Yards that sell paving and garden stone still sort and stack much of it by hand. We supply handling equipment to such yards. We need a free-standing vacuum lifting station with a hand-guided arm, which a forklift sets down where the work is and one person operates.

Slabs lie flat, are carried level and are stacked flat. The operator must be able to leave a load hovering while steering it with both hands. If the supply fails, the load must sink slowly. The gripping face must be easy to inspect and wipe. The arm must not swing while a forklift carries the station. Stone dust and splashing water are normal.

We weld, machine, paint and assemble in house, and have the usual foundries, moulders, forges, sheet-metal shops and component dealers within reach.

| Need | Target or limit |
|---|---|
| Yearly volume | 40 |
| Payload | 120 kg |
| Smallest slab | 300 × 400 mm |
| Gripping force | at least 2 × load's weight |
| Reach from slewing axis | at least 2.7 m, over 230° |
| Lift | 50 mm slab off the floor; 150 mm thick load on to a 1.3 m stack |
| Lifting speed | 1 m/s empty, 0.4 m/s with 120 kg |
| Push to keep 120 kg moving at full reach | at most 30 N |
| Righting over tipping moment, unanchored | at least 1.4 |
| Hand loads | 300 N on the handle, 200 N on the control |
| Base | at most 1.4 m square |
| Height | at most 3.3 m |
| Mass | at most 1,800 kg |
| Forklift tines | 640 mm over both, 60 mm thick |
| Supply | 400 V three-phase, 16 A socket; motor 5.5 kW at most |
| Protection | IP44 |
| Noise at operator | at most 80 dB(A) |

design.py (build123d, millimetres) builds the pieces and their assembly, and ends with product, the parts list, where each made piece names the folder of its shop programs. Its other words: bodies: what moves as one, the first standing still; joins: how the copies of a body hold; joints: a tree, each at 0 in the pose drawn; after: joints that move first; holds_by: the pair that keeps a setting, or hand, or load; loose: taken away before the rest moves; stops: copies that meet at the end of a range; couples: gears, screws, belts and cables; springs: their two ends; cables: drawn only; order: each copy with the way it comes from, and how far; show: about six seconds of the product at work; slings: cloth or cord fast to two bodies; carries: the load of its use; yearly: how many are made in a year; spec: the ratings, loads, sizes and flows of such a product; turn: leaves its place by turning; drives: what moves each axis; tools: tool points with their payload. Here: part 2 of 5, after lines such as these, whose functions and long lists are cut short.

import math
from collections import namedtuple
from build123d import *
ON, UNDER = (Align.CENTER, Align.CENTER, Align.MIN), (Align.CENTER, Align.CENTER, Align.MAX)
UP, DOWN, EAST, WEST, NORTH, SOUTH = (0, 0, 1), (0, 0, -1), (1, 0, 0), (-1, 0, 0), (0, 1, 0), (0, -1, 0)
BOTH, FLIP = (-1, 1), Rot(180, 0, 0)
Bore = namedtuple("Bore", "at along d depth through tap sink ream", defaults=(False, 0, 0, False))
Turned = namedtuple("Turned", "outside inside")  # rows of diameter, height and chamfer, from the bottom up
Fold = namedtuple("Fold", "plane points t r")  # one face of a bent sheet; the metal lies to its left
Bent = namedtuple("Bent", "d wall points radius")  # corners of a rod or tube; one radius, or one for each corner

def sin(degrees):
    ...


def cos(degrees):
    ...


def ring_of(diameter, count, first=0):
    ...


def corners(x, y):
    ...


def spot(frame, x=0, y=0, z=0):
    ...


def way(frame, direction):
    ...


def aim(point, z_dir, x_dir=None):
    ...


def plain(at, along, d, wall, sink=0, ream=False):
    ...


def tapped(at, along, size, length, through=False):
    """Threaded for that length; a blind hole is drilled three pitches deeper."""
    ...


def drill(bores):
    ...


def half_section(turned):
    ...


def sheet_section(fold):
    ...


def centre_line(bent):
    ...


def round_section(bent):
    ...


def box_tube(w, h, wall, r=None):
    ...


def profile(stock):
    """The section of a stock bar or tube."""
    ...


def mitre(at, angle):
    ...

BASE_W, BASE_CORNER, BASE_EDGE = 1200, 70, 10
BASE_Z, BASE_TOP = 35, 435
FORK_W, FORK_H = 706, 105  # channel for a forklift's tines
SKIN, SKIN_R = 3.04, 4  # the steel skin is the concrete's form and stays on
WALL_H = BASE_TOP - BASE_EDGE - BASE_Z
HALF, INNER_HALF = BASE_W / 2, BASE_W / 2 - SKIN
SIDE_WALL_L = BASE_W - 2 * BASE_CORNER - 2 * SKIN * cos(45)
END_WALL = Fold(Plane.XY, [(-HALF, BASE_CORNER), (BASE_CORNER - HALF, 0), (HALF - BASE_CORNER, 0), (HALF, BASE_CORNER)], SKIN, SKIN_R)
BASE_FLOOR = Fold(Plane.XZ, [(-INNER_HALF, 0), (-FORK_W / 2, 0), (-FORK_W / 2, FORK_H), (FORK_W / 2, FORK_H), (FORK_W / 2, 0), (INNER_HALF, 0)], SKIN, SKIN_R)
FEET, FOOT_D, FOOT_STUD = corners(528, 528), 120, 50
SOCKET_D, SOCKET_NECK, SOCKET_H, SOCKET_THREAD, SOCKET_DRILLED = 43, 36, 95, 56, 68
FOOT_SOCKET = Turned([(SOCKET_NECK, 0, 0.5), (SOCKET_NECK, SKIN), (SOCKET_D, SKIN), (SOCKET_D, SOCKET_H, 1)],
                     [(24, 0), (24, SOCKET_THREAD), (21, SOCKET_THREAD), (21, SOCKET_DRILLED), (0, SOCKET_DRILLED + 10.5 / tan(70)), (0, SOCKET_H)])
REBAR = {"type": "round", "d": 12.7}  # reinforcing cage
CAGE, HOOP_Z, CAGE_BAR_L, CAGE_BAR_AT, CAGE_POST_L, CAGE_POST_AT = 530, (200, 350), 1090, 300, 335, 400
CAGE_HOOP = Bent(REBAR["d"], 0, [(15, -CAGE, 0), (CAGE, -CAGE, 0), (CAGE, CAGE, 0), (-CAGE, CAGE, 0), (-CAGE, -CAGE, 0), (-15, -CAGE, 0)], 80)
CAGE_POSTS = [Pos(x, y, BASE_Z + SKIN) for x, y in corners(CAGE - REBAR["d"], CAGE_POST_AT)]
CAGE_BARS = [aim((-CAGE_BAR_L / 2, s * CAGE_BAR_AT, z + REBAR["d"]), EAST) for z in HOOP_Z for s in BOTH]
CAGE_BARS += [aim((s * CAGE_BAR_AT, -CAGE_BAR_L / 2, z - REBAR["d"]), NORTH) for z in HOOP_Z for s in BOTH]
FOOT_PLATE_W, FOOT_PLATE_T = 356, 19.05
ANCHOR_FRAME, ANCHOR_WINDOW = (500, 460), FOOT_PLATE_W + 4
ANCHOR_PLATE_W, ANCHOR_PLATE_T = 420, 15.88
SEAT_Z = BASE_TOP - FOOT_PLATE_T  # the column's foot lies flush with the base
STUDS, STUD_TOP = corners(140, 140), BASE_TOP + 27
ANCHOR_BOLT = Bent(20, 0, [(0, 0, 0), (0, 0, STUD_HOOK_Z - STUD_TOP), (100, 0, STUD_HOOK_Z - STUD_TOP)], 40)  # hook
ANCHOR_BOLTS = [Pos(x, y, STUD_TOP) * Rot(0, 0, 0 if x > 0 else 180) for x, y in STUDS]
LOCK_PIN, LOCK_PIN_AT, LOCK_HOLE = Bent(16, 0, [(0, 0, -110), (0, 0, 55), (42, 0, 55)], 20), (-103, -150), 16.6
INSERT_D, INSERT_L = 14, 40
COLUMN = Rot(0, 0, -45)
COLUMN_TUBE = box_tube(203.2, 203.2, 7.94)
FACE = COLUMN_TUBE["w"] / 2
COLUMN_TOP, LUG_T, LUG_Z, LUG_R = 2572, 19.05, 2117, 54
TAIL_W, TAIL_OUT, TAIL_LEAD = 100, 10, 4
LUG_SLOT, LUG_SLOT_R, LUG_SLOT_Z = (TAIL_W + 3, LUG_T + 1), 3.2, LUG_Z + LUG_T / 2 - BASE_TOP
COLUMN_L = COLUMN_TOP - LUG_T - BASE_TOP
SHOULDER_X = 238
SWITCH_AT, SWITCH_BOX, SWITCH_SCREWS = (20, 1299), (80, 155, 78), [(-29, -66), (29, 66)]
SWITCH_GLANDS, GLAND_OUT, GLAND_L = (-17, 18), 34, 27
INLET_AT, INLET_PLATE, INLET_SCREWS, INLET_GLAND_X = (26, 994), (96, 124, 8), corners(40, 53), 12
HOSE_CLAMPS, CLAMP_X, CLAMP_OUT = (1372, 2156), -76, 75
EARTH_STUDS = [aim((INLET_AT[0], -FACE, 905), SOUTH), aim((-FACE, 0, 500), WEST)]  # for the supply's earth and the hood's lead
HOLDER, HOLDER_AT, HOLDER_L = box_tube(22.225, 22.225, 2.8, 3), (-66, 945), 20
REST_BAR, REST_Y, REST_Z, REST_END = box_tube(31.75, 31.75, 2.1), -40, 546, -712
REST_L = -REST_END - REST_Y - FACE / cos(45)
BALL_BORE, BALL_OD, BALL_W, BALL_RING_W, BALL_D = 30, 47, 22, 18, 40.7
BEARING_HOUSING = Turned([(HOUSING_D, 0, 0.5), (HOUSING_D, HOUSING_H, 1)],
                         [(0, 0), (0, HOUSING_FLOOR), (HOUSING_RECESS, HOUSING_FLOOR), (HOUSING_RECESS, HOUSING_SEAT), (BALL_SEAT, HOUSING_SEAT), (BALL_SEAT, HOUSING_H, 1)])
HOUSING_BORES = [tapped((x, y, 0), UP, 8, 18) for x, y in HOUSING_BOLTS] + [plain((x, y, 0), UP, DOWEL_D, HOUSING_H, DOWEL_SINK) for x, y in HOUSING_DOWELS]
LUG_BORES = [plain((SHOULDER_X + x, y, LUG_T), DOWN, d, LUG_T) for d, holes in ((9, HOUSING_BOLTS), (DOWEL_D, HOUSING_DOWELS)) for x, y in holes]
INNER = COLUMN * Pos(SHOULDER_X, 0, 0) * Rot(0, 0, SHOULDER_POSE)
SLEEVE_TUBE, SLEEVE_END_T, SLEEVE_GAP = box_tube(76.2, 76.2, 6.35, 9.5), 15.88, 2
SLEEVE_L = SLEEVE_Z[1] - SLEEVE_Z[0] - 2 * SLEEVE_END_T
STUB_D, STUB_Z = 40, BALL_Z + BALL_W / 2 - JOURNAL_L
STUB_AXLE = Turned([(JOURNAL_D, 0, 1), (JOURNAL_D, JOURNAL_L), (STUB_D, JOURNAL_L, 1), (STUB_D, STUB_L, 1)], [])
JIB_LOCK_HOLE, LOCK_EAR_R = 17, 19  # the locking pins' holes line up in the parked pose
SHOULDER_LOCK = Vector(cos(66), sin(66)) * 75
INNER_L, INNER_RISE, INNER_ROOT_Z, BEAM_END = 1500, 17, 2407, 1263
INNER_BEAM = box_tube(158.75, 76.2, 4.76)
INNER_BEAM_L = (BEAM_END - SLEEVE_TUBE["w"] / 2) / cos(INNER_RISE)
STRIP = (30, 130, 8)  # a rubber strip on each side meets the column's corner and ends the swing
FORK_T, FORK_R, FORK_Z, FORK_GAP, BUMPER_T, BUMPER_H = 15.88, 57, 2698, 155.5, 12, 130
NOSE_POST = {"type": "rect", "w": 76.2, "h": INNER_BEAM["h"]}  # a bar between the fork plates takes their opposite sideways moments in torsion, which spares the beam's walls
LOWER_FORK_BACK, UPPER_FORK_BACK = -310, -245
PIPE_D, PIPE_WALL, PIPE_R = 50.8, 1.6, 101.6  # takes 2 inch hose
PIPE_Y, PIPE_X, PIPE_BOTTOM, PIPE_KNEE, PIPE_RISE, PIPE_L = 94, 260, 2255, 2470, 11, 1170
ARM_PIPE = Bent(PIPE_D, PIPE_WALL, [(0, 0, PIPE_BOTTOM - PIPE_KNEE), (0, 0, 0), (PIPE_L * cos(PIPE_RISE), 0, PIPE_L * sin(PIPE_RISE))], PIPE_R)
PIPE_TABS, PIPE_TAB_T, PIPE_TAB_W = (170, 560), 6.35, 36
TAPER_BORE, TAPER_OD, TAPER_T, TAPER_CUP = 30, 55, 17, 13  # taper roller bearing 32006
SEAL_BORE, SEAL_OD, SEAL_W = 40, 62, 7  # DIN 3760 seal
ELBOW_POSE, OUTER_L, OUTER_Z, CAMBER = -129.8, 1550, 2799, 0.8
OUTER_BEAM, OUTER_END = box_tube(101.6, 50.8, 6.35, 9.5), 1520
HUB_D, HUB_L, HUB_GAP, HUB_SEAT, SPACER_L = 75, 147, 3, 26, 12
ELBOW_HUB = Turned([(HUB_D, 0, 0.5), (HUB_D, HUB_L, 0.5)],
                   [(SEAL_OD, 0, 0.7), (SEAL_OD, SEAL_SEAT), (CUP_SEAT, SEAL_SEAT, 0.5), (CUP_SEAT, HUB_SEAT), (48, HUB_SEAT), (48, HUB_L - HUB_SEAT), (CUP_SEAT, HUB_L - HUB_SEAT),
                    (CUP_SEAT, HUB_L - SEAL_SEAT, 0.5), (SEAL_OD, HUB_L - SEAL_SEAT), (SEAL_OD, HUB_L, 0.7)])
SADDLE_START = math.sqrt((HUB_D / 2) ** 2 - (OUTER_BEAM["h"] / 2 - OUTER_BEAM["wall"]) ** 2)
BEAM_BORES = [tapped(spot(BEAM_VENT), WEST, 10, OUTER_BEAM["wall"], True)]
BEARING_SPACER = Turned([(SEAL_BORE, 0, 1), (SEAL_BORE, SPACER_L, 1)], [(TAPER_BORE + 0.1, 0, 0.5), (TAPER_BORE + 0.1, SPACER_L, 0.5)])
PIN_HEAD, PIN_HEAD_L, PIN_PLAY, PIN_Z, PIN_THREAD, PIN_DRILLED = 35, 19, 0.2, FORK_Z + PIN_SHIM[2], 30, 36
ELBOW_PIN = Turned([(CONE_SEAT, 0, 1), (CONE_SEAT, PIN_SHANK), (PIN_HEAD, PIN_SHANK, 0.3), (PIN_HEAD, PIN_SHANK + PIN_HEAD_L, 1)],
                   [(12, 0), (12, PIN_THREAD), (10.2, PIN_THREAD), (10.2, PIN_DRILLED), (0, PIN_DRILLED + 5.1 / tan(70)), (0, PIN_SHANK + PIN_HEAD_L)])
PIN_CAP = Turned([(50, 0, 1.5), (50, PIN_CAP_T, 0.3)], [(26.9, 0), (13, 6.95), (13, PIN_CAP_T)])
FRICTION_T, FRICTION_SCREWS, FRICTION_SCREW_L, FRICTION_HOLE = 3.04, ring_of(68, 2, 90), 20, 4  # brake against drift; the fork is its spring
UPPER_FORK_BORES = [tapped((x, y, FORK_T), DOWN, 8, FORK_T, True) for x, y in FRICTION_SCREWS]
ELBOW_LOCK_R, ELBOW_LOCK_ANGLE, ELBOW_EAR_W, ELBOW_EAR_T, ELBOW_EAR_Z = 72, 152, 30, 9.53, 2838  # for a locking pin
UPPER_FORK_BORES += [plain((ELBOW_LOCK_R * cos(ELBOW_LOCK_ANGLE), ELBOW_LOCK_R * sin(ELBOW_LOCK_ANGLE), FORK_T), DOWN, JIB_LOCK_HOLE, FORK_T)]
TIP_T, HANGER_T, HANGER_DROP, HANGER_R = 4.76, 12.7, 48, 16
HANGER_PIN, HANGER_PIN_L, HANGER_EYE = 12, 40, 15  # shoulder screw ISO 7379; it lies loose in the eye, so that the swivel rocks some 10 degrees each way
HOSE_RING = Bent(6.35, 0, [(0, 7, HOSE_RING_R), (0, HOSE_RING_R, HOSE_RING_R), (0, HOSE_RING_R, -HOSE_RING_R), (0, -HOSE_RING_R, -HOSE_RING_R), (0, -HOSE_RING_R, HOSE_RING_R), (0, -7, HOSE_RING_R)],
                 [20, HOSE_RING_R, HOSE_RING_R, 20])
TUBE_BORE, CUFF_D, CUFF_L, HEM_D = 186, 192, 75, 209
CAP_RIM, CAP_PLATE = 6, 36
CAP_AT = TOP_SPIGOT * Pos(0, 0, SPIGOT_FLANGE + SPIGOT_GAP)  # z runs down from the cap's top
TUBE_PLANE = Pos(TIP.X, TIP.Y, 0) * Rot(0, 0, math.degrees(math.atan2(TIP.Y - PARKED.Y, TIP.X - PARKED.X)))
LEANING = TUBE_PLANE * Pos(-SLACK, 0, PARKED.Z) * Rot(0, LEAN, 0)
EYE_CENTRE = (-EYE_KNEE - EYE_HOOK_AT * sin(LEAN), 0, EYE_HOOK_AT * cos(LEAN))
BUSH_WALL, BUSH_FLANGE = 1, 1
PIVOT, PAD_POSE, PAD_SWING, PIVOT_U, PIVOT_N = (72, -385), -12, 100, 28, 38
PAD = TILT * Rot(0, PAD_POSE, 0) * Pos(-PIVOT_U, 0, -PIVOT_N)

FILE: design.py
KNUCKLE_D, KNUCKLE_L, PAD_LUG_T, PAD_LUG_R = 25, 104, 6.35, 20
PAD_LUG_HEEL, PAD_LUG_HOLE, PAD_LUG_HOLE_AT = 62, 8, 25  # behind the pivot
PAD_PIN, PAD_PIN_L, PAD_PLAY = 12, 120, 0.8  # shoulder screw ISO 7379: both bushes run on its ground shoulder, and its nut seats without drawing the lugs in
KNUCKLE_BORE = PAD_PIN + 2 * BUSH_WALL
PAD_KNUCKLE = Turned([(KNUCKLE_D, -KNUCKLE_L / 2, 0.5), (KNUCKLE_D, KNUCKLE_L / 2, 0.5)], [(KNUCKLE_BORE, -KNUCKLE_L / 2), (KNUCKLE_BORE, KNUCKLE_L / 2)])
PAD_LUG_Y = KNUCKLE_L / 2 + BUSH_FLANGE + PAD_PLAY / 2
# Loads are picked lying and carried level, where the pad holds 2.8 times the rated weight; only the empty pad is swung up, to look at or wipe its lip.
# A sprung bolt on the pad drops into the one notch of a disc on the knuckle, where a load's weight pinches it; at any other tilt it rides on the rim.
# So nothing can keep a slab on edge: unlatched, its weight turns the pad down on to the leg's toe.
# The notch lies as far short of square as the head leans under the load, so that the slab hangs level
LEVEL_TILT, INDEX_R, INDEX_T, LATCH_Y, LATCH_D, LATCH_THROW, LATCH_SPARE = 7.5, 36, 9.53, 34, 14, 9, 2
NOTCH_W, LATCH_FIT = LATCH_D + 0.3, LATCH_D - 0.15
LATCH = PAD * aim((PIVOT_U - INDEX_R, LATCH_Y, PIVOT_N), WEST, NORTH)  # z runs back from the bolt's tip
GUIDE_D, GUIDE_L, GUIDE_GAP, GUIDE_DEPTH, LATCH_HEAD, LATCH_STEM, STAND_L, STAND_T = 22, 80, 2, 72, 40, 8, 70, 9.53
LATCH_GUIDE = Turned([(GUIDE_D, 0, 0.5), (GUIDE_D, GUIDE_L, 0.5)], [(LATCH_D, 0, 0.5), (LATCH_D, GUIDE_DEPTH), (LATCH_STEM + 0.4, GUIDE_DEPTH), (LATCH_STEM + 0.4, GUIDE_L)])
LATCH_SPRING = {"wire": 1.4, "outer": 13, "active_coils": 10, "free_length": 55, "fitted_length": GUIDE_GAP + GUIDE_DEPTH - LATCH_HEAD}
KNOB_D, KNOB_H, KNOB_THREAD, KNOB_AT = 32, 29, 14.5, GUIDE_GAP + GUIDE_L + LATCH_THROW + 2  # ball knob DIN 319
LATCH_STEP, LATCH_L, LATCH_THREAD = GUIDE_GAP + GUIDE_DEPTH - LATCH_SPARE, KNOB_AT + 13, 17
LATCH_BOLT = Turned([(LATCH_FIT, 0, 1), (LATCH_FIT, LATCH_HEAD, 0.3), (9.8, LATCH_HEAD), (9.8, LATCH_STEP), (LATCH_STEM, LATCH_STEP), (LATCH_STEM, LATCH_L, 0.8)], [])

# ---------------------------------------------------------------- sizes: lift tube and parking bracket
TUBE_TOP = spot(CAP_AT).Z - CAP_RIM - CUFF_L
TUBE_LINE = [(-22, 2420), (-63, 2225), (-100, 2018), (-138, 1848), (-199, 1658), (-269, 1459), (-350, 1307), (-440, 1213), (-545, 1146), (-665, 1106), (-780, 1097), (-894, 1099), (-964, 1085)]
COIL_PITCH, COIL_D, TUBE_WALL = 60, 199, 2
COVER_GIRTH = [(0, HEM_D + 3, 0), (0.02, HEM_D + 3, 0), (0.035, 222, 1), (0.07, 238, 3), (0.17, 248, 4), (0.26, 232, 6), (0.34, 233, 7), (0.42, 243, 8), (0.52, 246, 9), (0.6, 238, 9),
               (0.66, 231, 8), (0.72, 229, 8), (0.78, 238, 9), (0.85, 244, 7), (0.89, 244, 2), (0.94, 238, 2), (0.98, HEM_D + 3, 0), (1, HEM_D + 3, 0)]  # place, diameter, depth of the folds
COVER_RINGS = 62
SEAM_TURN, SEAM_W, SEAM_H, SEAM_HEM = 62, 14, 9, 3  # the cover's long seam: its angle from the outside of the bend, its section, and the rings that it leaves to each hem
HOOK_D, HOOK_BACK, HOOK_SIDE, HOOK_UP = 19.05, 38, 225, 76
HOOK_KNEE, HOOK_TIP, HOOK_RISE, HOOK_LIFT = 16, 18, 50, 13  # the turned-up tip keeps the head on until it is lifted
HOOK = Pos(spot(LEANING, *EYE_CENTRE)) * Rot(TUBE_PLANE.orientation)
PARK_HOOK = Bent(HOOK_D, 0, [(HOOK_KNEE + HOOK_TIP * cos(HOOK_RISE), 0, HOOK_TIP * sin(HOOK_RISE)), (HOOK_KNEE, 0, 0), (-HOOK_BACK, 0, 0), (-HOOK_BACK, HOOK_SIDE, 0), (-HOOK_BACK, HOOK_SIDE, HOOK_UP)], 29)
HOOK_TOP = spot(COLUMN.inverse() * HOOK, *PARK_HOOK.points[-1])
KEEPER_D, KEEPER_L, KEEPER_X, KEEPER_PULL = 6, 27, 5.5, 40  # a detent pin keeps the head on the hook when the blower starts
HOOK_BORES = [plain((KEEPER_X, HOOK_D / 2, 0), SOUTH, KEEPER_D + 0.2, HOOK_D)]
PARK_Z, PARK_PLATE, PARK_BOLTS, PARK_ARM_T = 1112, (50, 110, 6.35), (-40, 40), 15.88
STAY_AT = (-58, 1230)  # on the column's back, for the tall silencer
COLUMN_BORES = [*[tapped((CLAMP_X, -FACE, z - BASE_TOP), NORTH, 8, COLUMN_TUBE["wall"], True) for z in HOSE_CLAMPS],
                *[tapped((at[0] + x, -FACE, at[1] + z - BASE_TOP), NORTH, 5, COLUMN_TUBE["wall"], True) for at, screws in ((SWITCH_AT, SWITCH_SCREWS), (INLET_AT, INLET_SCREWS)) for x, z in screws],
                *[tapped((FACE, HOOK_TOP.Y, PARK_Z + z - BASE_TOP), WEST, 8, COLUMN_TUBE["wall"], True) for z in PARK_BOLTS],
                *[tapped((-FACE, STAY_AT[0], STAY_AT[1] + z - BASE_TOP), EAST, 8, COLUMN_TUBE["wall"], True) for z in PARK_BOLTS],
                *[tapped(spot(stud) - (0, 0, BASE_TOP), way(stud, DOWN), 6, COLUMN_TUBE["wall"], True) for stud in EARTH_STUDS]]

# ---------------------------------------------------------------- sizes: filters and hoses
FILTER_AT, FILTER_Z, FILTER_D, FILTER_H, LID_H, STUB_OUT, FILTER_SCREWS = (-216, -53), (1410, 1830), 162, 145, 55, 60, ring_of(104, 3, 180)
FILTERS = [COLUMN * Pos(*FILTER_AT, z) for z in FILTER_Z]
SHELF_T, SHELF_R, SHELF_ROOT = 6.35, 68, (-85, 20)
GRAB_AT = Pos(spot(FILTERS[0], 0, 0, -SHELF_T))
GRAB_HANDLE = Bent(15.875, 0, [(-48, 0, 0), (-48, 0, -175), (-224, 0, -105), (-224, 0, -28), (-150, 0, -2), (-SHELF_R, 0, -2)], 26)
HOSE_D, HOSE_PUSH, HOSE_CUFF_L = 60, 40, 50
RIB_PITCH, RIB_DEPTH, RIB_GAP = 14, 1.2, 6
COUPLER_L, COUPLER_PUSH = 55, 28  # two short hoses slide back on to the stubs and free the link pipe; the lower filter's lid then lifts off with its cartridge
FILTER_LINK, LINK_L = {"type": "tube", "d": PIPE_D, "wall": PIPE_WALL}, FILTER_Z[1] - FILTER_Z[0] - FILTER_H - LID_H - 2 * STUB_OUT - 2

# ---------------------------------------------------------------- sizes: power unit
BED_X, BED_Y, BED_T, BED_LIP, MOUNT_H, MOUNT_STUDS = (-400, 312), (165, 500), 6.35, 45, 60, (25, 18)
BED_Z = BASE_TOP + MOUNT_H + BED_T
BED = Fold(Plane.YZ, [(BED_Y[1], -BED_LIP), (BED_Y[1], 0), (BED_Y[0], 0), (BED_Y[0], -BED_LIP)], BED_T, 8)
MOUNTS, MOUNT_D = [(x, y) for x in (-368, 280) for y in (225, 450)], 55
MOTOR_AT, MOTOR_H, MOTOR_AC, MOTOR_LB, MOTOR_SHAFT = (-93, 305), 132, 258, 385, (38, 80, 10, 22)  # IEC 132S: shaft, length, key, key's top
MOTOR_FEET, MOTOR_FOOT_T, COWL_L, TERMINAL_X, TERMINAL_W, TERMINAL_TOP = [(x, y) for x in (-89, -229) for y in (-108, 108)], 16, 145, -150, 124, 172
COWL_SCREWS = [aim((x, y, COWL_L - 18), (x, y, 0)) for x, y in ring_of(MOTOR_AC - 2, 3, 90)]
MOTOR_GLAND, LEAD_GLAND = [(TERMINAL_X + x, -TERMINAL_W / 2, 138) for x in (35, -10)]  # for the motor's cable and the thermal switch's lead
MOTOR = Pos(*MOTOR_AT, BED_Z + MOTOR_H)
BLOWER_AT, BLOWER_D, BLOWER_L, BLOWER_DROP, BLOWER_FOOT_T, BLOWER_SHAFT = (20, 372, 780), 310, 300, 170, 12, (28, 52, 8, 17)
BLOWER, BLOWER_NOSE, BLOWER_NOSE_D, BLOWER_FEET = Pos(BLOWER_AT), 28, 72, [(x, y) for x in (50, 210) for y in (-85, 85)]
BELT_X, BELT_W, BELT_H, BELT_PITCH_LINE, BELT_FLANK, BELT_ROWS = -44, 9.7, 8, 2, 19, (-6, 6)  # two of section XPZ; each carries some 5 kW here
MOTOR_PITCH, BLOWER_PITCH, PULLEY_L, PULLEY_RIM, GROOVE_DEPTH = 140, 90, 50, 28, 11
BELT_RUN = Vector(0, BLOWER_AT[1] - MOTOR_AT[1], BLOWER_AT[2] - BED_Z - MOTOR_H)
GROOVE_Z, PULLEY_SCREW_Z, KEYWAY_PLAY = PULLEY_L - PULLEY_RIM / 2, 11, 0.3
MOTOR_HUB, BLOWER_HUB = 68, 58
MOTOR_PULLEY, BLOWER_PULLEY = [Turned([(hub, 0, 1), (hub, PULLEY_L - PULLEY_RIM), (pitch + 2 * BELT_PITCH_LINE, PULLEY_L - PULLEY_RIM, 0.5), (pitch + 2 * BELT_PITCH_LINE, PULLEY_L, 0.5)], [(bore, 0, 0.7), (bore, PULLEY_L, 0.7)])
                               for hub, pitch, bore in ((MOTOR_HUB, MOTOR_PITCH, MOTOR_SHAFT[0]), (BLOWER_HUB, BLOWER_PITCH, BLOWER_SHAFT[0]))]
MOTOR_PULLEY_BORES, BLOWER_PULLEY_BORES = [[tapped((hub / 2, 0, PULLEY_SCREW_Z), WEST, 8, hub / 2 - shaft[3], True)] for hub, shaft in ((MOTOR_HUB, MOTOR_SHAFT), (BLOWER_HUB, BLOWER_SHAFT))]
PULLEYS = [aim((BELT_X - GROOVE_Z, MOTOR_AT[1], BED_Z + MOTOR_H), EAST, UP), aim((BELT_X + GROOVE_Z, *BLOWER_AT[1:]), WEST, UP)]
# The blower stands on a saddle that slides up two angles on the bed: a jack bolt tightens the belts, and four bolts clamp it.
# Each angle shifts 4 either way in cross slots: the saddle drops over them with room, they are drawn out to its legs, and their feet are tightened last, with the pulleys in line
BELT_DROP, BELT_TAKE_UP, BLOWER_SOLE = 12, 23, BLOWER_AT[2] - BLOWER_DROP
SADDLE_X, SADDLE_W, SADDLE_LEG, JACK_AT, JACK_L = (40, 260), 205, 86, (110, BLOWER_AT[1]), 130
SADDLE = Fold(Plane.XZ, [(SADDLE_X[0], -SADDLE_LEG), (SADDLE_X[0], 0), (SADDLE_X[1], 0), (SADDLE_X[1], -SADDLE_LEG)], BED_T, 8)
SADDLE_Z, SADDLE_BOLTS, SADDLE_BOLT_Z = BLOWER_SOLE - BED_T, (-70, 70), 60
ANGLE, ANGLE_L, ANGLE_BOLT_X, ANGLE_SHIFT = {"type": "angle", "w": 50.8, "h": 76.2, "wall": 9.525}, 200, 32, 4
ANGLE_BORES = [tapped((*at, along), into, 10, ANGLE["wall"], True) for at, into in (((0, SADDLE_BOLT_Z), EAST), ((ANGLE_BOLT_X, 0), NORTH)) for along in SADDLE_BOLTS]
ANGLE_BOLTS = [(x - s * ANGLE_BOLT_X, BLOWER_AT[1] + y) for s, x in zip(BOTH, SADDLE_X) for y in SADDLE_BOLTS]
# The guard's front wall and slot covers stay on the bed; its hoop and cheeks are held by two bolts and slide out backward, under the pipes
GUARD_X, GUARD_Y, GUARD_R, GUARD_H, GUARD_T, GUARD_FOOT, GUARD_SHOULDER, GUARD_PLAY, GUARD_LAP = (-86, -6), 323, 118, 354, 1.52, 28, 70, 3.5, 20
GUARD_OUTLINE = [(-GUARD_R, 0), (-GUARD_R, GUARD_H - GUARD_SHOULDER), (GUARD_SHOULDER - GUARD_R, GUARD_H), (GUARD_R - GUARD_SHOULDER / 2, GUARD_H), (GUARD_R, GUARD_H - GUARD_SHOULDER / 2), (GUARD_R, 0)]
BELT_GUARD = Fold(Plane.YZ, [*GUARD_OUTLINE[2:], (GUARD_R + GUARD_FOOT, 0)], GUARD_T, 2)
WALL_Y, WALL_TOP = -GUARD_R - GUARD_PLAY, GUARD_H + GUARD_PLAY
GUARD_WALL = Fold(Plane.YZ, [(WALL_Y, 0), (WALL_Y, WALL_TOP - GUARD_SHOULDER - 2), (WALL_Y + GUARD_SHOULDER + 2, WALL_TOP), (GUARD_SHOULDER - GUARD_R + GUARD_LAP, WALL_TOP)], GUARD_T, 2)
MOTOR_SLOT, BLOWER_SLOT = (MOTOR_AT[1], BED_Z + MOTOR_H, 52, 0, 0), (*BLOWER_AT[1:], 80, BELT_DROP, BELT_TAKE_UP)  # each shaft's y and z, its slot's width, and how far it drops and rises
COVER_GAP, COLLAR_D, COLLAR_T = 2, 150, 4  # a collar on the blower's nose covers that travel
COVER_X = (GUARD_X[0] - 2 * GUARD_T - COVER_GAP, GUARD_X[1] + GUARD_T + COVER_GAP)
GUARD_SCREWS = [(x - s * 20, GUARD_Y + GUARD_R + 17) for s, x in zip(BOTH, GUARD_X)]
BED_BORES = [tapped((x, y, 0), DOWN, 6, BED_T, True) for x, y in GUARD_SCREWS]
PORT_R, PORT_ANGLE, FLANGE_T, FLANGE_BOLT, PORT_GASKET_T, PORT_GAP = 124, 23, 6.35, 37, 1, 0.85
INLET_PORT, OUTLET_PORT = [(BLOWER_AT[1] + s * PORT_R * sin(PORT_ANGLE), BLOWER_AT[2] + PORT_R * cos(PORT_ANGLE)) for s in BOTH]
PORTS = [aim((BLOWER_AT[0], *port), WEST, (0, cos(PORT_ANGLE), -s * sin(PORT_ANGLE))) for s, port in zip(BOTH, (INLET_PORT, OUTLET_PORT))]
# A thermal switch is held by its eye under the exhaust flange's outer screw; its body lies beside the screw, away from the port
THERMAL_EYE_T, THERMAL_D, THERMAL_H, THERMAL_X, LEAD_D = 1, 16, 9, 15, 7
PIPE_START = BLOWER_AT[0] - PORT_GAP - 1
SUCTION_END = (-430, 178)
SUCTION_PIPE = Bent(PIPE_D, PIPE_WALL, [(0, 0, 0), (SUCTION_END[0] - PIPE_START, 0, 0), (SUCTION_END[0] - PIPE_START, SUCTION_END[1] - INLET_PORT[0], 0)], PIPE_R)
RELIEF_X, RELIEF_SOCKET_D, RELIEF_SOCKET_L, RELIEF_SOCKET_AT, RELIEF_THREAD = -50, 31.8, 36, 17, 14  # the relief valve holds the vacuum to 55 kPa and keeps the shut-off blower cool
SUCTION_BORES = [plain((RELIEF_X - PIPE_START, -PIPE_D / 2, 0), NORTH, 32, PIPE_D / 2 - RELIEF_SOCKET_AT)]
HOSE_START, HOSE_DROP, HOSE_CREST = spot(FILTERS[1], 0, 0, FILTER_H + LID_H + STUB_OUT - HOSE_PUSH), spot(COLUMN, CLAMP_X, -FACE - CLAMP_OUT), 2548
HOSE_ARCH = math.hypot(HOSE_START.X - HOSE_DROP.X, HOSE_START.Y - HOSE_DROP.Y) / 2
SUCTION_HOSE = Bent(HOSE_D, (HOSE_D - PIPE_D) / 2, [HOSE_START, (HOSE_START.X, HOSE_START.Y, HOSE_CREST), HOSE_DROP + (0, 0, HOSE_CREST), HOSE_DROP + (0, 0, 1215), (-395, -25, 985),
                                                    (SUCTION_END[0], 100, INLET_PORT[1]), (SUCTION_END[0], SUCTION_END[1] + HOSE_PUSH, INLET_PORT[1])], [HOSE_ARCH, HOSE_ARCH, 320, 200, 200])
EXHAUST_D, STACK_AT, STACK_Z, STACK_L, MUFFLER_HEADING, MUFFLER_NEAR, MUFFLER_L, PIPE_IN = 44.45, (-304, 40), 897, 700, 112, 100, 135, 4
MUFFLER_Z = 820
MUFFLER = aim((*STACK_AT, MUFFLER_Z), (cos(MUFFLER_HEADING), sin(MUFFLER_HEADING), 0), UP)
EXHAUST_STUB, EXHAUST_STUB_L, EXHAUST_HOSE_D, EXHAUST_HOSE_L = {"type": "tube", "d": EXHAUST_D, "wall": PIPE_WALL}, 55, 54, 230  # the hose lets the blower shake and be jacked
EXHAUST_MOUTHS = [aim((PIPE_START - EXHAUST_STUB_L - run, *OUTLET_PORT), side, NORTH) for run, side in ((0, WEST), (EXHAUST_HOSE_L - 2 * HOSE_PUSH, EAST))]
EXHAUST_PIPE = Bent(EXHAUST_D, PIPE_WALL, [(0, 0, 0), (-HOSE_PUSH - 20, 0, 0),
                                           *[tuple(spot(MUFFLER, 0, 0, s) - spot(EXHAUST_MOUTHS[1])) for s in ((OUTLET_PORT[0] - STACK_AT[1]) / sin(MUFFLER_HEADING), MUFFLER_NEAR + MUFFLER_L - PIPE_IN)]], 89)
EXHAUST_BEND = Bent(EXHAUST_D, PIPE_WALL, [(0, 0, MUFFLER_NEAR + PIPE_IN), (0, 0, 0), (STACK_Z - MUFFLER_Z + PIPE_IN, 0, 0)], 57)
SHELL, SILENCER_CAP_D, STACK_CAP_L, STACK_FLOOR, MUFFLER_CAP_L, MUFFLER_FLOOR = {"type": "tube", "d": 82.55, "wall": 1.6}, 88, 47, 20, 26, 12
WELD_NECK_D, WELD_NECK_L, WELD_PLAY, STACK_SEAM_Z = 50, 6, 0.3, 587  # the caps' necks and skirts are thin, to be welded to pipe and shell
STACK_CAP, MUFFLER_CAP = [Turned([(WELD_NECK_D, -WELD_NECK_L, 0.3), (WELD_NECK_D, 0), (SILENCER_CAP_D, 0, 1.5), (SILENCER_CAP_D, length, 0.3)],
                                 [(EXHAUST_D + WELD_PLAY, -WELD_NECK_L, 0.5), (EXHAUST_D + WELD_PLAY, floor), (SHELL["d"] + WELD_PLAY, floor), (SHELL["d"] + WELD_PLAY, length, 0.7)])
                          for length, floor in ((STACK_CAP_L, STACK_FLOOR), (MUFFLER_CAP_L, MUFFLER_FLOOR))]
STACK_CAP_BORES = [tapped((0, SILENCER_CAP_D / 2, STACK_FLOOR / 2), SOUTH, 8, 13)]
STACK_SHELL_L, MUFFLER_SHELL_L = STACK_L - 2 * STACK_FLOOR, MUFFLER_L - 2 * MUFFLER_FLOOR
# In each silencer the air runs through a perforated tube, welded to the cap and free to grow in the lid's bore; the wool behind it is faced with glass cloth.
# The lid goes on with exhaust paste and two screws, so that the wool is packed after welding and can be renewed
CORE, CORE_PLAY, CORE_HOLE, CORE_ROWS, CORE_RUN, CORE_LAND, STACK_MOUTH = {"type": "tube", "d": EXHAUST_D, "wall": 1.2}, 2, 3, 14, 100, 10, 42
STACK_CORE_L, MUFFLER_CORE_L = [length - 2 * PIPE_IN - CORE_PLAY for length in (STACK_L, MUFFLER_L)]
STACK_LID = STACK_CAP._replace(inside=[(STACK_MOUTH, -WELD_NECK_L, 0.5), (STACK_MOUTH, PIPE_IN), (EXHAUST_D + WELD_PLAY, PIPE_IN), *STACK_CAP.inside[1:]])
LID_SCREW_IN = 7  # from the skirt's edge
STACK_SCREWS, MUFFLER_SCREWS = [[Rot(0, 0, turn + half) * aim((SILENCER_CAP_D / 2, 0, length - LID_SCREW_IN), EAST) for half in (0, 180)] for turn, length in ((0, STACK_CAP_L), (90, MUFFLER_CAP_L))]
STACK_LID_BORES, MUFFLER_LID_BORES = [[plain(spot(seat), way(seat, DOWN), 4.8, (SILENCER_CAP_D - SHELL["d"]) / 2) for seat in seats] for seats in (STACK_SCREWS, MUFFLER_SCREWS)]
STACK_SHELL_BORES, MUFFLER_SHELL_BORES = [[plain(spot(Pos(0, 0, length + floor) * FLIP * seat, 0, 0, (SHELL["d"] - SILENCER_CAP_D) / 2), way(FLIP * seat, DOWN), 3.3, SHELL["wall"] + 0.1) for seat in seats]
                                          for seats, length, floor in ((STACK_SCREWS, STACK_SHELL_L, STACK_FLOOR), (MUFFLER_SCREWS, MUFFLER_SHELL_L, MUFFLER_FLOOR))]
STACK_BAND, STAY_T, STAY_W = {"type": "tube", "d": 88.9, "wall": 3}, 7.94, 44
STAY = COLUMN * Pos(-FACE - PARK_PLATE[2], STAY_AT[0], STAY_AT[1] - STAY_T / 2)
STAY_END = spot(STAY.inverse(), *STACK_AT)
STACK_BAR, STACK_BAR_END, STACK_BAR_Z = {"type": "rect", "w": 9.525, "h": 50.8}, -385, 917
STACK_BAR_Y = STACK_AT[1] + (SILENCER_CAP_D + STACK_BAR["w"]) / 2
STACK_BAR_L = STACK_BAR_Y - FACE / cos(45) - STACK_BAR_END
STACK_BAR_BORES = [plain((STACK_BAR["w"] / 2, STACK_Z + STACK_FLOOR / 2 - STACK_BAR_Z, STACK_AT[0] - STACK_BAR_END), WEST, 9, STACK_BAR["w"])]

# ---------------------------------------------------------------- sizes: hood
HOOD_TUBE, HOOD_AT, HOOD_W, HOOD_D, HOOD_H, PANEL_T = box_tube(28.575, 28.575, 1.9), (-48, 337), 944, 395, 553, 1.52
HOOD = Pos(*HOOD_AT, BASE_TOP)
HOOD_T = HOOD_TUBE["w"]
POST_X, POST_Y, RAIL_Z = (HOOD_W - HOOD_T) / 2, (HOOD_D - HOOD_T) / 2, (HOOD_T / 2, HOOD_H - HOOD_T / 2)
HOOD_BOLT_Y, ROOF_SCREW_X, PANEL_SCREW_X, PANEL_W, PANEL_H, MESH = 90, (-400, 0, 400), 180, 470, 546, 20
PANEL_X = (-HOOD_W / 4, HOOD_W / 4)
PANEL_SCREWS = [(s * PANEL_SCREW_X, z - HOOD_H / 2) for s in BOTH for z in RAIL_Z]
PANEL_MESH, SIDE_MESH = (10, 21, 23), (16, 16, 23)  # square hole, columns, rows
SIDE_RAIL_BORES = [plain((0, side * HOOD_T / 2, s * HOOD_BOLT_Y), (0, -side, 0), d, HOOD_TUBE["wall"]) for side, d in ((1, 17), (-1, 11)) for s in BOTH]
LONG_RAIL_BORES = [*[plain((0, HOOD_T / 2, x), SOUTH, 3.3, HOOD_TUBE["wall"]) for x in ROOF_SCREW_X], *[plain((HOOD_T / 2, 0, x + s * PANEL_SCREW_X), WEST, 3.3, HOOD_TUBE["wall"]) for x in PANEL_X for s in BOTH]]
HOOD_EARTH = HOOD * Pos(-400, POST_Y, HOOD_T)  # earth stud
HOOD_BOLTS = [(HOOD_AT[0] + x, HOOD_AT[1] + y) for x, y in corners(POST_X, HOOD_BOLT_Y)]


def length_of(stock, length, centred=False):
    with BuildPart() as piece:
        extrude(profile(stock), length / 2 if centred else length, both=centred)
    return piece.part


def turned(shape, bores=()):
    with BuildPart() as piece:
        revolve(half_section(shape), Axis.Z)
        drill(bores)
    return piece.part


def bent(shape, bores=()):
    with BuildPart() as piece:
        sweep(round_section(shape), centre_line(shape))
        drill(bores)
    return piece.part


def rounded_plate(width, height, radius, thickness):
    with BuildPart() as plate:
        with BuildSketch():
            RectangleRounded(width, height, radius)
        extrude(amount=thickness)
    return plate.part


def annulus(outside, bore, thickness, holes=(), hole=6.6):
    with BuildPart() as piece:
        with BuildSketch():
            Circle(outside / 2)
            if bore:
                Circle(bore / 2, mode=Mode.SUBTRACT)
            if holes:
                with Locations(*holes):
                    Circle(hole / 2, mode=Mode.SUBTRACT)
        extrude(amount=thickness)
    return piece.part


# ---------------------------------------------------------------- base
def base_plan(inset=0):
    with BuildSketch() as plan:
        Rectangle(BASE_W - 2 * inset, BASE_W - 2 * inset)
        chamfer(plan.vertices(), BASE_CORNER - 2 * inset * (1 - cos(45)))
        if inset:
            fillet(plan.vertices(), SKIN_R)
    return plan.sketch


def make_base_end_wall():
    with BuildPart() as wall:
        extrude(sheet_section(END_WALL), WALL_H, dir=UP)
        with BuildSketch(Plane.XZ):
            RectangleRounded(FORK_W, 2 * FORK_H, SKIN_R)
        extrude(amount=SKIN, both=True, mode=Mode.SUBTRACT)
    return wall.part


def make_base_side_wall():
    with BuildPart() as wall:
        with BuildSketch():
            Rectangle(SIDE_WALL_L, WALL_H)
        extrude(amount=SKIN)
    return wall.part


def make_base_floor():
    with BuildPart() as floor:
        extrude(sheet_section(BASE_FLOOR), INNER_HALF, both=True)
        extrude(base_plan(SKIN), 2 * FORK_H, both=True, mode=Mode.INTERSECT)
        with Locations(*FEET):
            Cylinder(SOCKET_NECK / 2 + 0.2, 4 * SKIN, mode=Mode.SUBTRACT)
    return floor.part


def make_foot_socket():
    return turned(FOOT_SOCKET)


def make_cage_hoop():
    return bent(CAGE_HOOP)


def make_cage_bar():
    return length_of(REBAR, CAGE_BAR_L)


def make_cage_post():
    return length_of(REBAR, CAGE_POST_L)


def make_anchor_frame():
    with BuildPart() as frame:
        with BuildSketch():
            RectangleRounded(*ANCHOR_FRAME, 5)
            RectangleRounded(ANCHOR_WINDOW, ANCHOR_WINDOW, 10, mode=Mode.SUBTRACT)
        extrude(amount=FOOT_PLATE_T)
    return frame.part


def stud_plate(width, thickness, hole):
    with BuildPart() as plate:
        with BuildSketch():
            RectangleRounded(width, width, 10)
            with Locations(*STUDS):
                Circle(hole / 2, mode=Mode.SUBTRACT)
            with Locations(LOCK_PIN_AT):
                Circle(LOCK_HOLE / 2, mode=Mode.SUBTRACT)
            Circle(30, mode=Mode.SUBTRACT)  # vent
        extrude(amount=thickness)
    return plate.part


def make_anchor_plate():
    return stud_plate(ANCHOR_PLATE_W, ANCHOR_PLATE_T, ANCHOR_BOLT.d + 0.4)

def make_concrete():
    """Poured into the skin and struck off above it with a bevel."""
    room = REBAR["d"] + 0.4
    with BuildPart() as block:
        extrude(base_plan(SKIN), WALL_H)
        extrude(sheet_section(BASE_FLOOR), HALF, both=True, mode=Mode.SUBTRACT)
        add(block.solids().sort_by(SortBy.VOLUME)[-1], mode=Mode.REPLACE)
        extrude(Pos(0, 0, WALL_H) * base_plan(), BASE_EDGE, taper=45)
        with Locations((0, 0, -BASE_Z)):
            with Locations((0, 0, SEAT_Z)):
                Box(*ANCHOR_FRAME, FOOT_PLATE_T, align=ON, mode=Mode.SUBTRACT)
                Box(ANCHOR_PLATE_W, ANCHOR_PLATE_W, ANCHOR_PLATE_T, align=UNDER, mode=Mode.SUBTRACT)
            with Locations(*[(x, y, BASE_Z) for x, y in FEET]):
                Cylinder(SOCKET_D / 2, SOCKET_H, align=ON, mode=Mode.SUBTRACT)
            with Locations(*[(x, y, BASE_TOP) for x, y in MOUNTS + HOOD_BOLTS]):
                Cylinder(INSERT_D / 2 + 0.1, INSERT_L, align=UNDER, mode=Mode.SUBTRACT)
            with Locations((*LOCK_PIN_AT, BASE_TOP)):
                Cylinder(LOCK_HOLE / 2 + 1, 120, align=UNDER, mode=Mode.SUBTRACT)
            with Locations(*CAGE_BARS):
                Cylinder(room / 2, CAGE_BAR_L, align=ON, mode=Mode.SUBTRACT)
            with Locations(*CAGE_POSTS):
                Cylinder(room / 2, CAGE_POST_L, align=ON, mode=Mode.SUBTRACT)
            with Locations(*[(0, 0, z) for z in HOOP_Z]):
                add(bent(CAGE_HOOP._replace(d=room)), mode=Mode.SUBTRACT)
            with Locations(*ANCHOR_BOLTS):
                add(bent(ANCHOR_BOLT._replace(d=ANCHOR_BOLT.d + 0.4)), mode=Mode.SUBTRACT)
    return block.part


def make_levelling_foot():
    with BuildPart() as foot:
        revolve(half_section(Turned([(FOOT_D, 0, 2), (FOOT_D, 12), (FOOT_D - 14, 18), (50, 23), (24, 23), (24, BASE_Z + FOOT_STUD, 1.5)], [])), Axis.Z)
        with BuildSketch(Plane.XY.offset(23)):
            RegularPolygon(18, 6, major_radius=False)
        extrude(amount=BASE_Z - 23)
    return foot.part


def make_concrete_insert():
    return turned(Turned([(INSERT_D, -INSERT_L, 1), (INSERT_D, 0)], [(0, -INSERT_L), (0, -32), (10, -32), (10, 0)]))


# ---------------------------------------------------------------- column
def make_column_foot():
    return stud_plate(FOOT_PLATE_W, FOOT_PLATE_T, 23)


def make_column():
    with BuildPart() as column:
        extrude(profile(COLUMN_TUBE), COLUMN_L)
        with BuildSketch(Plane.YZ):
            with Locations((0, LUG_SLOT_Z)):
                RectangleRounded(*LUG_SLOT, LUG_SLOT_R)
        extrude(amount=FACE, both=True, mode=Mode.SUBTRACT)
        drill(COLUMN_BORES)
    return column.part


def tongue(root, low, high, centre, radius):
    """From an edge at x = root, between low and high, to a round end."""
    def touch(y, side):
        run = Vector(root, y) - Vector(centre)
        turn = math.degrees(math.atan2(run.Y, run.X) + side * math.acos(radius / run.length))
        return Vector(centre) + Vector(cos(turn), sin(turn)) * radius

    out = 1 if centre[0] > root else -1
    with BuildSketch() as plan:
        with BuildLine():
            Polyline(touch(low, out), (root, low), (root, high), touch(high, -out))
            ThreePointArc(touch(high, -out), (centre[0] + out * radius, centre[1]), touch(low, out))
        make_face()
    return plan.sketch


def make_column_cap():
    with BuildPart() as cap:
        with BuildSketch():
            RectangleRounded(2 * FACE, 2 * FACE, COLUMN_TUBE["r"])
            add(tongue(FACE - COLUMN_TUBE["r"], -FACE, FACE, (SHOULDER_X, 0), LUG_R))
        extrude(amount=LUG_T, dir=UP)
        drill(LUG_BORES)
    return cap.part


def make_column_lug():
    with BuildPart() as lug:
        with BuildSketch() as plan:
            with Locations((FACE, 0)):
                Rectangle(2 * FACE + TAIL_OUT, TAIL_W, align=(Align.MAX, Align.CENTER))
            chamfer(plan.vertices().group_by(Axis.X)[0], TAIL_LEAD)
            add(tongue(FACE, COLUMN_TUBE["r"] - FACE, FACE - COLUMN_TUBE["r"], (SHOULDER_X, 0), LUG_R))
            with Locations(spot(COLUMN.inverse() * INNER, *SHOULDER_LOCK)):
                Circle(JIB_LOCK_HOLE / 2, mode=Mode.SUBTRACT)
        extrude(amount=LUG_T, dir=UP)
        drill(LUG_BORES)
    return lug.part


def make_filter_shelf():
    with BuildPart() as shelf:
        with BuildSketch():
            add(tongue(-FACE - FILTER_AT[0], SHELF_ROOT[0] - FILTER_AT[1], SHELF_ROOT[1] - FILTER_AT[1], (0, 0), SHELF_R))
            Circle(HOSE_D / 2 + 2, mode=Mode.SUBTRACT)
            with Locations(*FILTER_SCREWS):
                Circle(4.5, mode=Mode.SUBTRACT)
        extrude(amount=SHELF_T, dir=UP)
    return shelf.part


def make_grab_handle():
    return bent(GRAB_HANDLE)


def make_pin_holder():
    return length_of(HOLDER, HOLDER_L)


def make_rest_bar():
    with BuildPart() as bar:
        extrude(profile(REST_BAR), REST_L + REST_BAR["w"])
        split(bisect_by=mitre(REST_L, -45), keep=Keep.BOTTOM)
    return bar.part


def make_silencer_bar():
    with BuildPart() as bar:
        extrude(profile(STACK_BAR), STACK_BAR_L + STACK_BAR["w"])
        split(bisect_by=mitre(STACK_BAR_L, 45), keep=Keep.BOTTOM)
        drill(STACK_BAR_BORES)
    return bar.part


def make_park_plate():
    with BuildPart() as plate:
        with BuildSketch():
            RectangleRounded(*PARK_PLATE[:2], 6)
            with Locations(*[(0, z) for z in PARK_BOLTS]):
                Circle(4.5, mode=Mode.SUBTRACT)
        extrude(amount=PARK_PLATE[2])
    return plate.part


def make_park_arm():
    reach, top = HOOK_TOP.X - HOOK_D / 2 - FACE - PARK_PLATE[2], HOOK_TOP.Z - PARK_Z - 14
    with BuildPart() as arm:
        with BuildSketch() as side:
            Polygon((0, -18), (reach - 35, top - 30), (reach, top - 30), (reach, top), (reach - 35, top), (0, 18), align=None)
            fillet(side.vertices().group_by(Axis.X)[1], 30)
        extrude(amount=PARK_ARM_T)
    return arm.part


def make_park_hook():
    return bent(PARK_HOOK, HOOK_BORES)


def make_keeper_pin():
    with BuildPart() as pin:
        revolve(half_section(Turned([(KEEPER_D, -KEEPER_L, 0.9), (KEEPER_D, 0), (10, 0), (10, 2), (KEEPER_D, 2), (KEEPER_D, 10, 0.8)], [])), Axis.Z)
        with Locations(aim((0, 0, 19), NORTH)):
            Torus(11.75, 0.75)  # pull ring
    return pin.part


def make_locking_pin():
    with BuildPart() as pin:
        sweep(round_section(LOCK_PIN), centre_line(LOCK_PIN))
        Cylinder(11, 4, align=ON)
    return pin.part


def gland(cable=14):
    with BuildPart() as nut:
        with BuildSketch():
            RegularPolygon(12, 6, major_radius=False)
        extrude(amount=GLAND_L - 8)
        Cylinder(10.5, GLAND_L, align=ON)
        with Locations((0, 0, GLAND_L)):
            Cylinder(cable / 2 + 0.5, 16, align=UNDER, mode=Mode.SUBTRACT)
    return nut.part


def make_motor_switch():
    w, h, d = SWITCH_BOX
    with BuildPart() as switch:
        with BuildSketch():
            RectangleRounded(w, h, 5)
        extrude(amount=d)
        fillet(switch.edges().group_by(Axis.Z)[-1], 3)
        with BuildSketch(Plane.XY.offset(d - 30)):
            Rectangle(w + 2, h + 2)
            RectangleRounded(w - 2, h - 2, 4, mode=Mode.SUBTRACT)
        extrude(amount=1, mode=Mode.SUBTRACT)  # the lid's seam
        with Locations((0, 0, 4)):
            Box(w - 42, h - 8, d - 14, align=ON, mode=Mode.SUBTRACT)
            Box(w - 46, 90, d - 14, align=ON)  # breaker with its undervoltage release
        with Locations((0, 0, d)):
            Box(54, 34, 4, align=UNDER, mode=Mode.SUBTRACT)
        with Locations((-13, 0, d - 4), (13, 0, d - 4)):
            Box(20, 24, 7, align=ON)  # start and stop
        for x, y in SWITCH_SCREWS:  # the lid's screws, in the other two corners
            with Locations((-x, y, d)):
                Cylinder(5, 4, align=UNDER, mode=Mode.SUBTRACT)
            with Locations((-x, y, d - 4)):
                Cylinder(3.5, 2.5, align=ON)
        drill([bore for x, y in SWITCH_SCREWS for bore in (plain((x, y, 0), UP, 5.5, d), plain((x, y, 8), UP, 12, d))])
        with Locations(*[aim((x, -h / 2, GLAND_OUT), SOUTH) for x in SWITCH_GLANDS]):
            add(gland())
    return switch.part


def make_wall_inlet():
    w, h, t = INLET_PLATE
    with BuildPart() as inlet:
        with BuildSketch():
            RectangleRounded(w, h, 6)
        extrude(amount=t)
        for y, wide, deep, r in ((h / 2, 44, 52, 10), (10, 62, 74, 18), (-44, 64, 88, 24)):
            with BuildSketch(Plane((0, y, 2), x_dir=EAST, z_dir=SOUTH)):
                with Locations((INLET_GLAND_X * (y > 20) / 2, deep / 2)):
                    RectangleRounded(wide, deep, r)
        loft()
        with Locations(aim((0, -34, 52), (0, -cos(15), sin(15)))):
            Cylinder(30, 50, align=ON)  # IEC 60309 shroud, 3P+N+E 16 A
            with Locations((0, 0, 18)):
                Cylinder(27.5, 40, align=ON, mode=Mode.SUBTRACT)
                with PolarLocations(13, 5):
                    Cylinder(2.5, 30, align=ON)
        drill([plain((x, y, 0), UP, 5.5, t) for x, y in INLET_SCREWS])
        drill([Bore((0, 6, 90), DOWN, 14, 20)])  # recess for the phase inverter's screw
        with Locations(aim((INLET_GLAND_X, h / 2, GLAND_OUT), NORTH)):
            add(gland())
    return inlet.part


def make_pipe_clamp():
    with BuildPart() as clamp:
        Cylinder(4, COLUMN_TUBE["wall"] + 2, align=UNDER)
        Cylinder(4, CLAMP_OUT - HOSE_D / 2, align=ON)
        for z in (0, CLAMP_OUT - HOSE_D / 2 - 14):
            with BuildSketch(Plane.XY.offset(z)):
                RegularPolygon(6.5, 6, major_radius=False)
            extrude(amount=6.5 if z == 0 else 14)
        with Locations(aim((0, 0, CLAMP_OUT), NORTH, EAST)):
            Cylinder(HOSE_D / 2 + 3, 18)
            Box(HOSE_D + 30, 8, 16)
            Cylinder(HOSE_D / 2, 18, mode=Mode.SUBTRACT)
        with Locations(*[(s * (HOSE_D / 2 + 9), 0, CLAMP_OUT) for s in BOTH]):
            Cylinder(4.5, 16)
    return clamp.part


# ---------------------------------------------------------------- jib
def make_bearing_housing():
    return turned(BEARING_HOUSING, HOUSING_BORES)


def make_ball_outer():
    with BuildPart() as ring:
        revolve(half_section(Turned([(BALL_OD, -BALL_RING_W / 2, 0.6), (BALL_OD, BALL_RING_W / 2, 0.6)], [])), Axis.Z)
        Sphere(BALL_D / 2 + 0.02, mode=Mode.SUBTRACT)
    return ring.part


def make_ball_inner():
    with BuildPart() as ring:
        Sphere(BALL_D / 2)
        Box(BALL_OD, BALL_OD, BALL_W, mode=Mode.INTERSECT)
        Cylinder(BALL_BORE / 2, BALL_W, mode=Mode.SUBTRACT)
    return ring.part


def make_shoulder_sleeve():
    return length_of(SLEEVE_TUBE, SLEEVE_L)


def end_plate(ear):
    with BuildPart() as plate:
        with BuildSketch():
            RectangleRounded(SLEEVE_TUBE["w"], SLEEVE_TUBE["h"], SLEEVE_TUBE["r"])
            if ear:
                add(tongue(0, -SLEEVE_TUBE["w"] / 2 + 5, 18, (SHOULDER_LOCK.Y, -SHOULDER_LOCK.X), LOCK_EAR_R).rotate(Axis.Z, 90))
                with Locations(SHOULDER_LOCK):
                    Circle(JIB_LOCK_HOLE / 2, mode=Mode.SUBTRACT)
            Circle(STUB_D / 2 + 0.1, mode=Mode.SUBTRACT)
        extrude(amount=SLEEVE_END_T, dir=UP)
    return plate.part


def make_sleeve_end():
    return end_plate(ear=False)


def make_sleeve_foot():
    return end_plate(ear=True)


def make_stub_axle():
    return turned(STUB_AXLE)


def make_inner_beam():
    with BuildPart() as beam:
        extrude(Pos(0, 0, -INNER_BEAM["w"]) * profile(INNER_BEAM), INNER_BEAM_L + 2 * INNER_BEAM["w"])
        split(bisect_by=mitre(0, -INNER_RISE), keep=Keep.TOP)
        split(bisect_by=mitre(INNER_BEAM_L, -INNER_RISE), keep=Keep.BOTTOM)
    return beam.part


def make_nose_post():
    return length_of(NOSE_POST, FORK_GAP)


def fork_plate(back, hole, bores=(), straddles=False):
    with BuildPart() as plate:
        with BuildSketch() as plan:
            Rectangle(-back, 2 * FORK_R, align=(Align.MAX, Align.CENTER))
            chamfer(plan.vertices().group_by(Axis.X)[0], 6)
            Circle(FORK_R)
            if straddles:
                with Locations((BEAM_END - INNER_L, 0)):
                    Rectangle(-back, INNER_BEAM["h"], align=(Align.MAX, Align.CENTER), mode=Mode.SUBTRACT)  # for the beam's end
            Circle((hole + PIN_PLAY) / 2, mode=Mode.SUBTRACT)
        extrude(amount=FORK_T)
        drill(bores)
    return plate.part


def make_lower_fork():
    return fork_plate(LOWER_FORK_BACK, TAPER_BORE, straddles=True)


def make_upper_fork():
    return fork_plate(UPPER_FORK_BACK, PIN_HEAD, UPPER_FORK_BORES)


def make_shoulder_bumper():
    return rounded_plate(*STRIP[:2], 5, STRIP[2])


def make_elbow_bumper():
    return rounded_plate(INNER_BEAM["h"], BUMPER_H, 5, BUMPER_T)


def make_arm_pipe():
    return bent(ARM_PIPE)


def make_pipe_tab():
    with BuildPart() as tab:
        with BuildSketch():
            Rectangle(PIPE_TAB_W, PIPE_Y - INNER_BEAM["h"] / 2, align=(Align.CENTER, Align.MAX))
            Circle(PIPE_D / 2, mode=Mode.SUBTRACT)
        extrude(amount=PIPE_TAB_T)
    return tab.part


def make_elbow_pin():
    return turned(ELBOW_PIN)


def make_pin_cap():
    return turned(PIN_CAP)


def make_bearing_spacer():
    return turned(BEARING_SPACER)


def make_friction_disc():
    return annulus(HUB_D + 4, SEAL_BORE + 0.4, FRICTION_T, FRICTION_SCREWS, FRICTION_HOLE)  # the screws' points keep it from turning


def make_elbow_hub():
    return turned(ELBOW_HUB)


def make_elbow_ear():
    with BuildPart() as ear:
        with BuildSketch():
            add(tongue(HUB_D / 2 - 10, -ELBOW_EAR_W / 2, ELBOW_EAR_W / 2, (ELBOW_LOCK_R, 0), LOCK_EAR_R))
            Circle(HUB_D / 2, mode=Mode.SUBTRACT)
            with Locations((ELBOW_LOCK_R, 0)):
                Circle(JIB_LOCK_HOLE / 2, mode=Mode.SUBTRACT)
        extrude(amount=ELBOW_EAR_T, dir=UP)
    return ear.part


def make_outer_beam():
    with BuildPart() as beam:
        extrude(Pos(0, 0, SADDLE_START) * profile(OUTER_BEAM), OUTER_END - SADDLE_START)
        Cylinder(HUB_D / 2, 2 * OUTER_BEAM["w"], rotation=(0, 90, 0), mode=Mode.SUBTRACT)  # saddle for the hub
        drill(BEAM_BORES)
    return beam.part


def tube_end(stock, thickness):
    return rounded_plate(stock["w"], stock["h"], stock["r"], thickness)


def make_tip_plate():
    return tube_end(OUTER_BEAM, TIP_T)


def make_hanger():
    root, top = OUTER_END + TIP_T - OUTER_L, HANGER_DROP + 36
    with BuildPart() as lug:
        with BuildSketch() as side:
            Polygon((root, HANGER_DROP - OUTER_BEAM["w"] / 2), (-HANGER_R / 2, -HANGER_R), (HANGER_R, -HANGER_R), (HANGER_R + 12, HANGER_DROP), (HANGER_R, top), (root, top), align=None)
            fillet(side.vertices().filter_by(lambda v: v.X > 0), HANGER_R)
            with Locations((0, HANGER_DROP)):
                SlotOverall(44, 24, rotation=90, mode=Mode.SUBTRACT)  # for a safety chain
            with Locations((0, (HANGER_EYE - HANGER_PIN) / 2)):
                Circle(HANGER_EYE / 2, mode=Mode.SUBTRACT)
        extrude(amount=HANGER_T)
    return lug.part


def make_hose_ring():
    return bent(HOSE_RING)


def make_taper_cup():
    return turned(Turned([(TAPER_OD, 0, 0.8), (TAPER_OD, TAPER_CUP)], [(44.2, 0), (51.6, TAPER_CUP)]))


def make_taper_cone():
    with BuildPart() as cone:
        revolve(half_section(Turned([(35, 0), (35, 2.2), (33.7, 2.2), (38.7, 13.8), (43, 13.8), (43, TAPER_T)], [(TAPER_BORE, 0), (TAPER_BORE, TAPER_T, 0.8)])), Axis.Z)
        with Locations(*[Rot(0, 0, 360 * k / 19) * Pos(21.25, 0, 8) * Rot(0, 14.06, 0) for k in range(19)]):
            Cone(2.76, 3.14, 11.5)  # rollers
        revolve(half_section(Turned([(41.5, 1), (48.5, 15)], [(40.1, 1), (47.1, 15)])), Axis.Z)  # cage
    return cone.part


def make_lip_seal(bore, outside, width):
    r, h = bore / 2, (outside - bore) / 2
    case = [(0.93, 0), (1, 0.1), (1, 0.9), (0.93, 1), (0.76, 1), (0.72, 0.28)]
    lip = [(0.3, 0.28), (0.3, 0.56), (0.36, 0.8), (0.3, 0.95), (0.23, 0.95), (0, 0.76), (0, 0.68), (0.2, 0.28), (0.22, 0)]
    with BuildPart() as seal:
        with BuildSketch(Plane.XZ):
            Polygon(*[(r + a * h, b * width) for a, b in case], *[(r + a * width, b * width) for a, b in lip], align=None)
        revolve(axis=Axis.Z)
    return seal.part
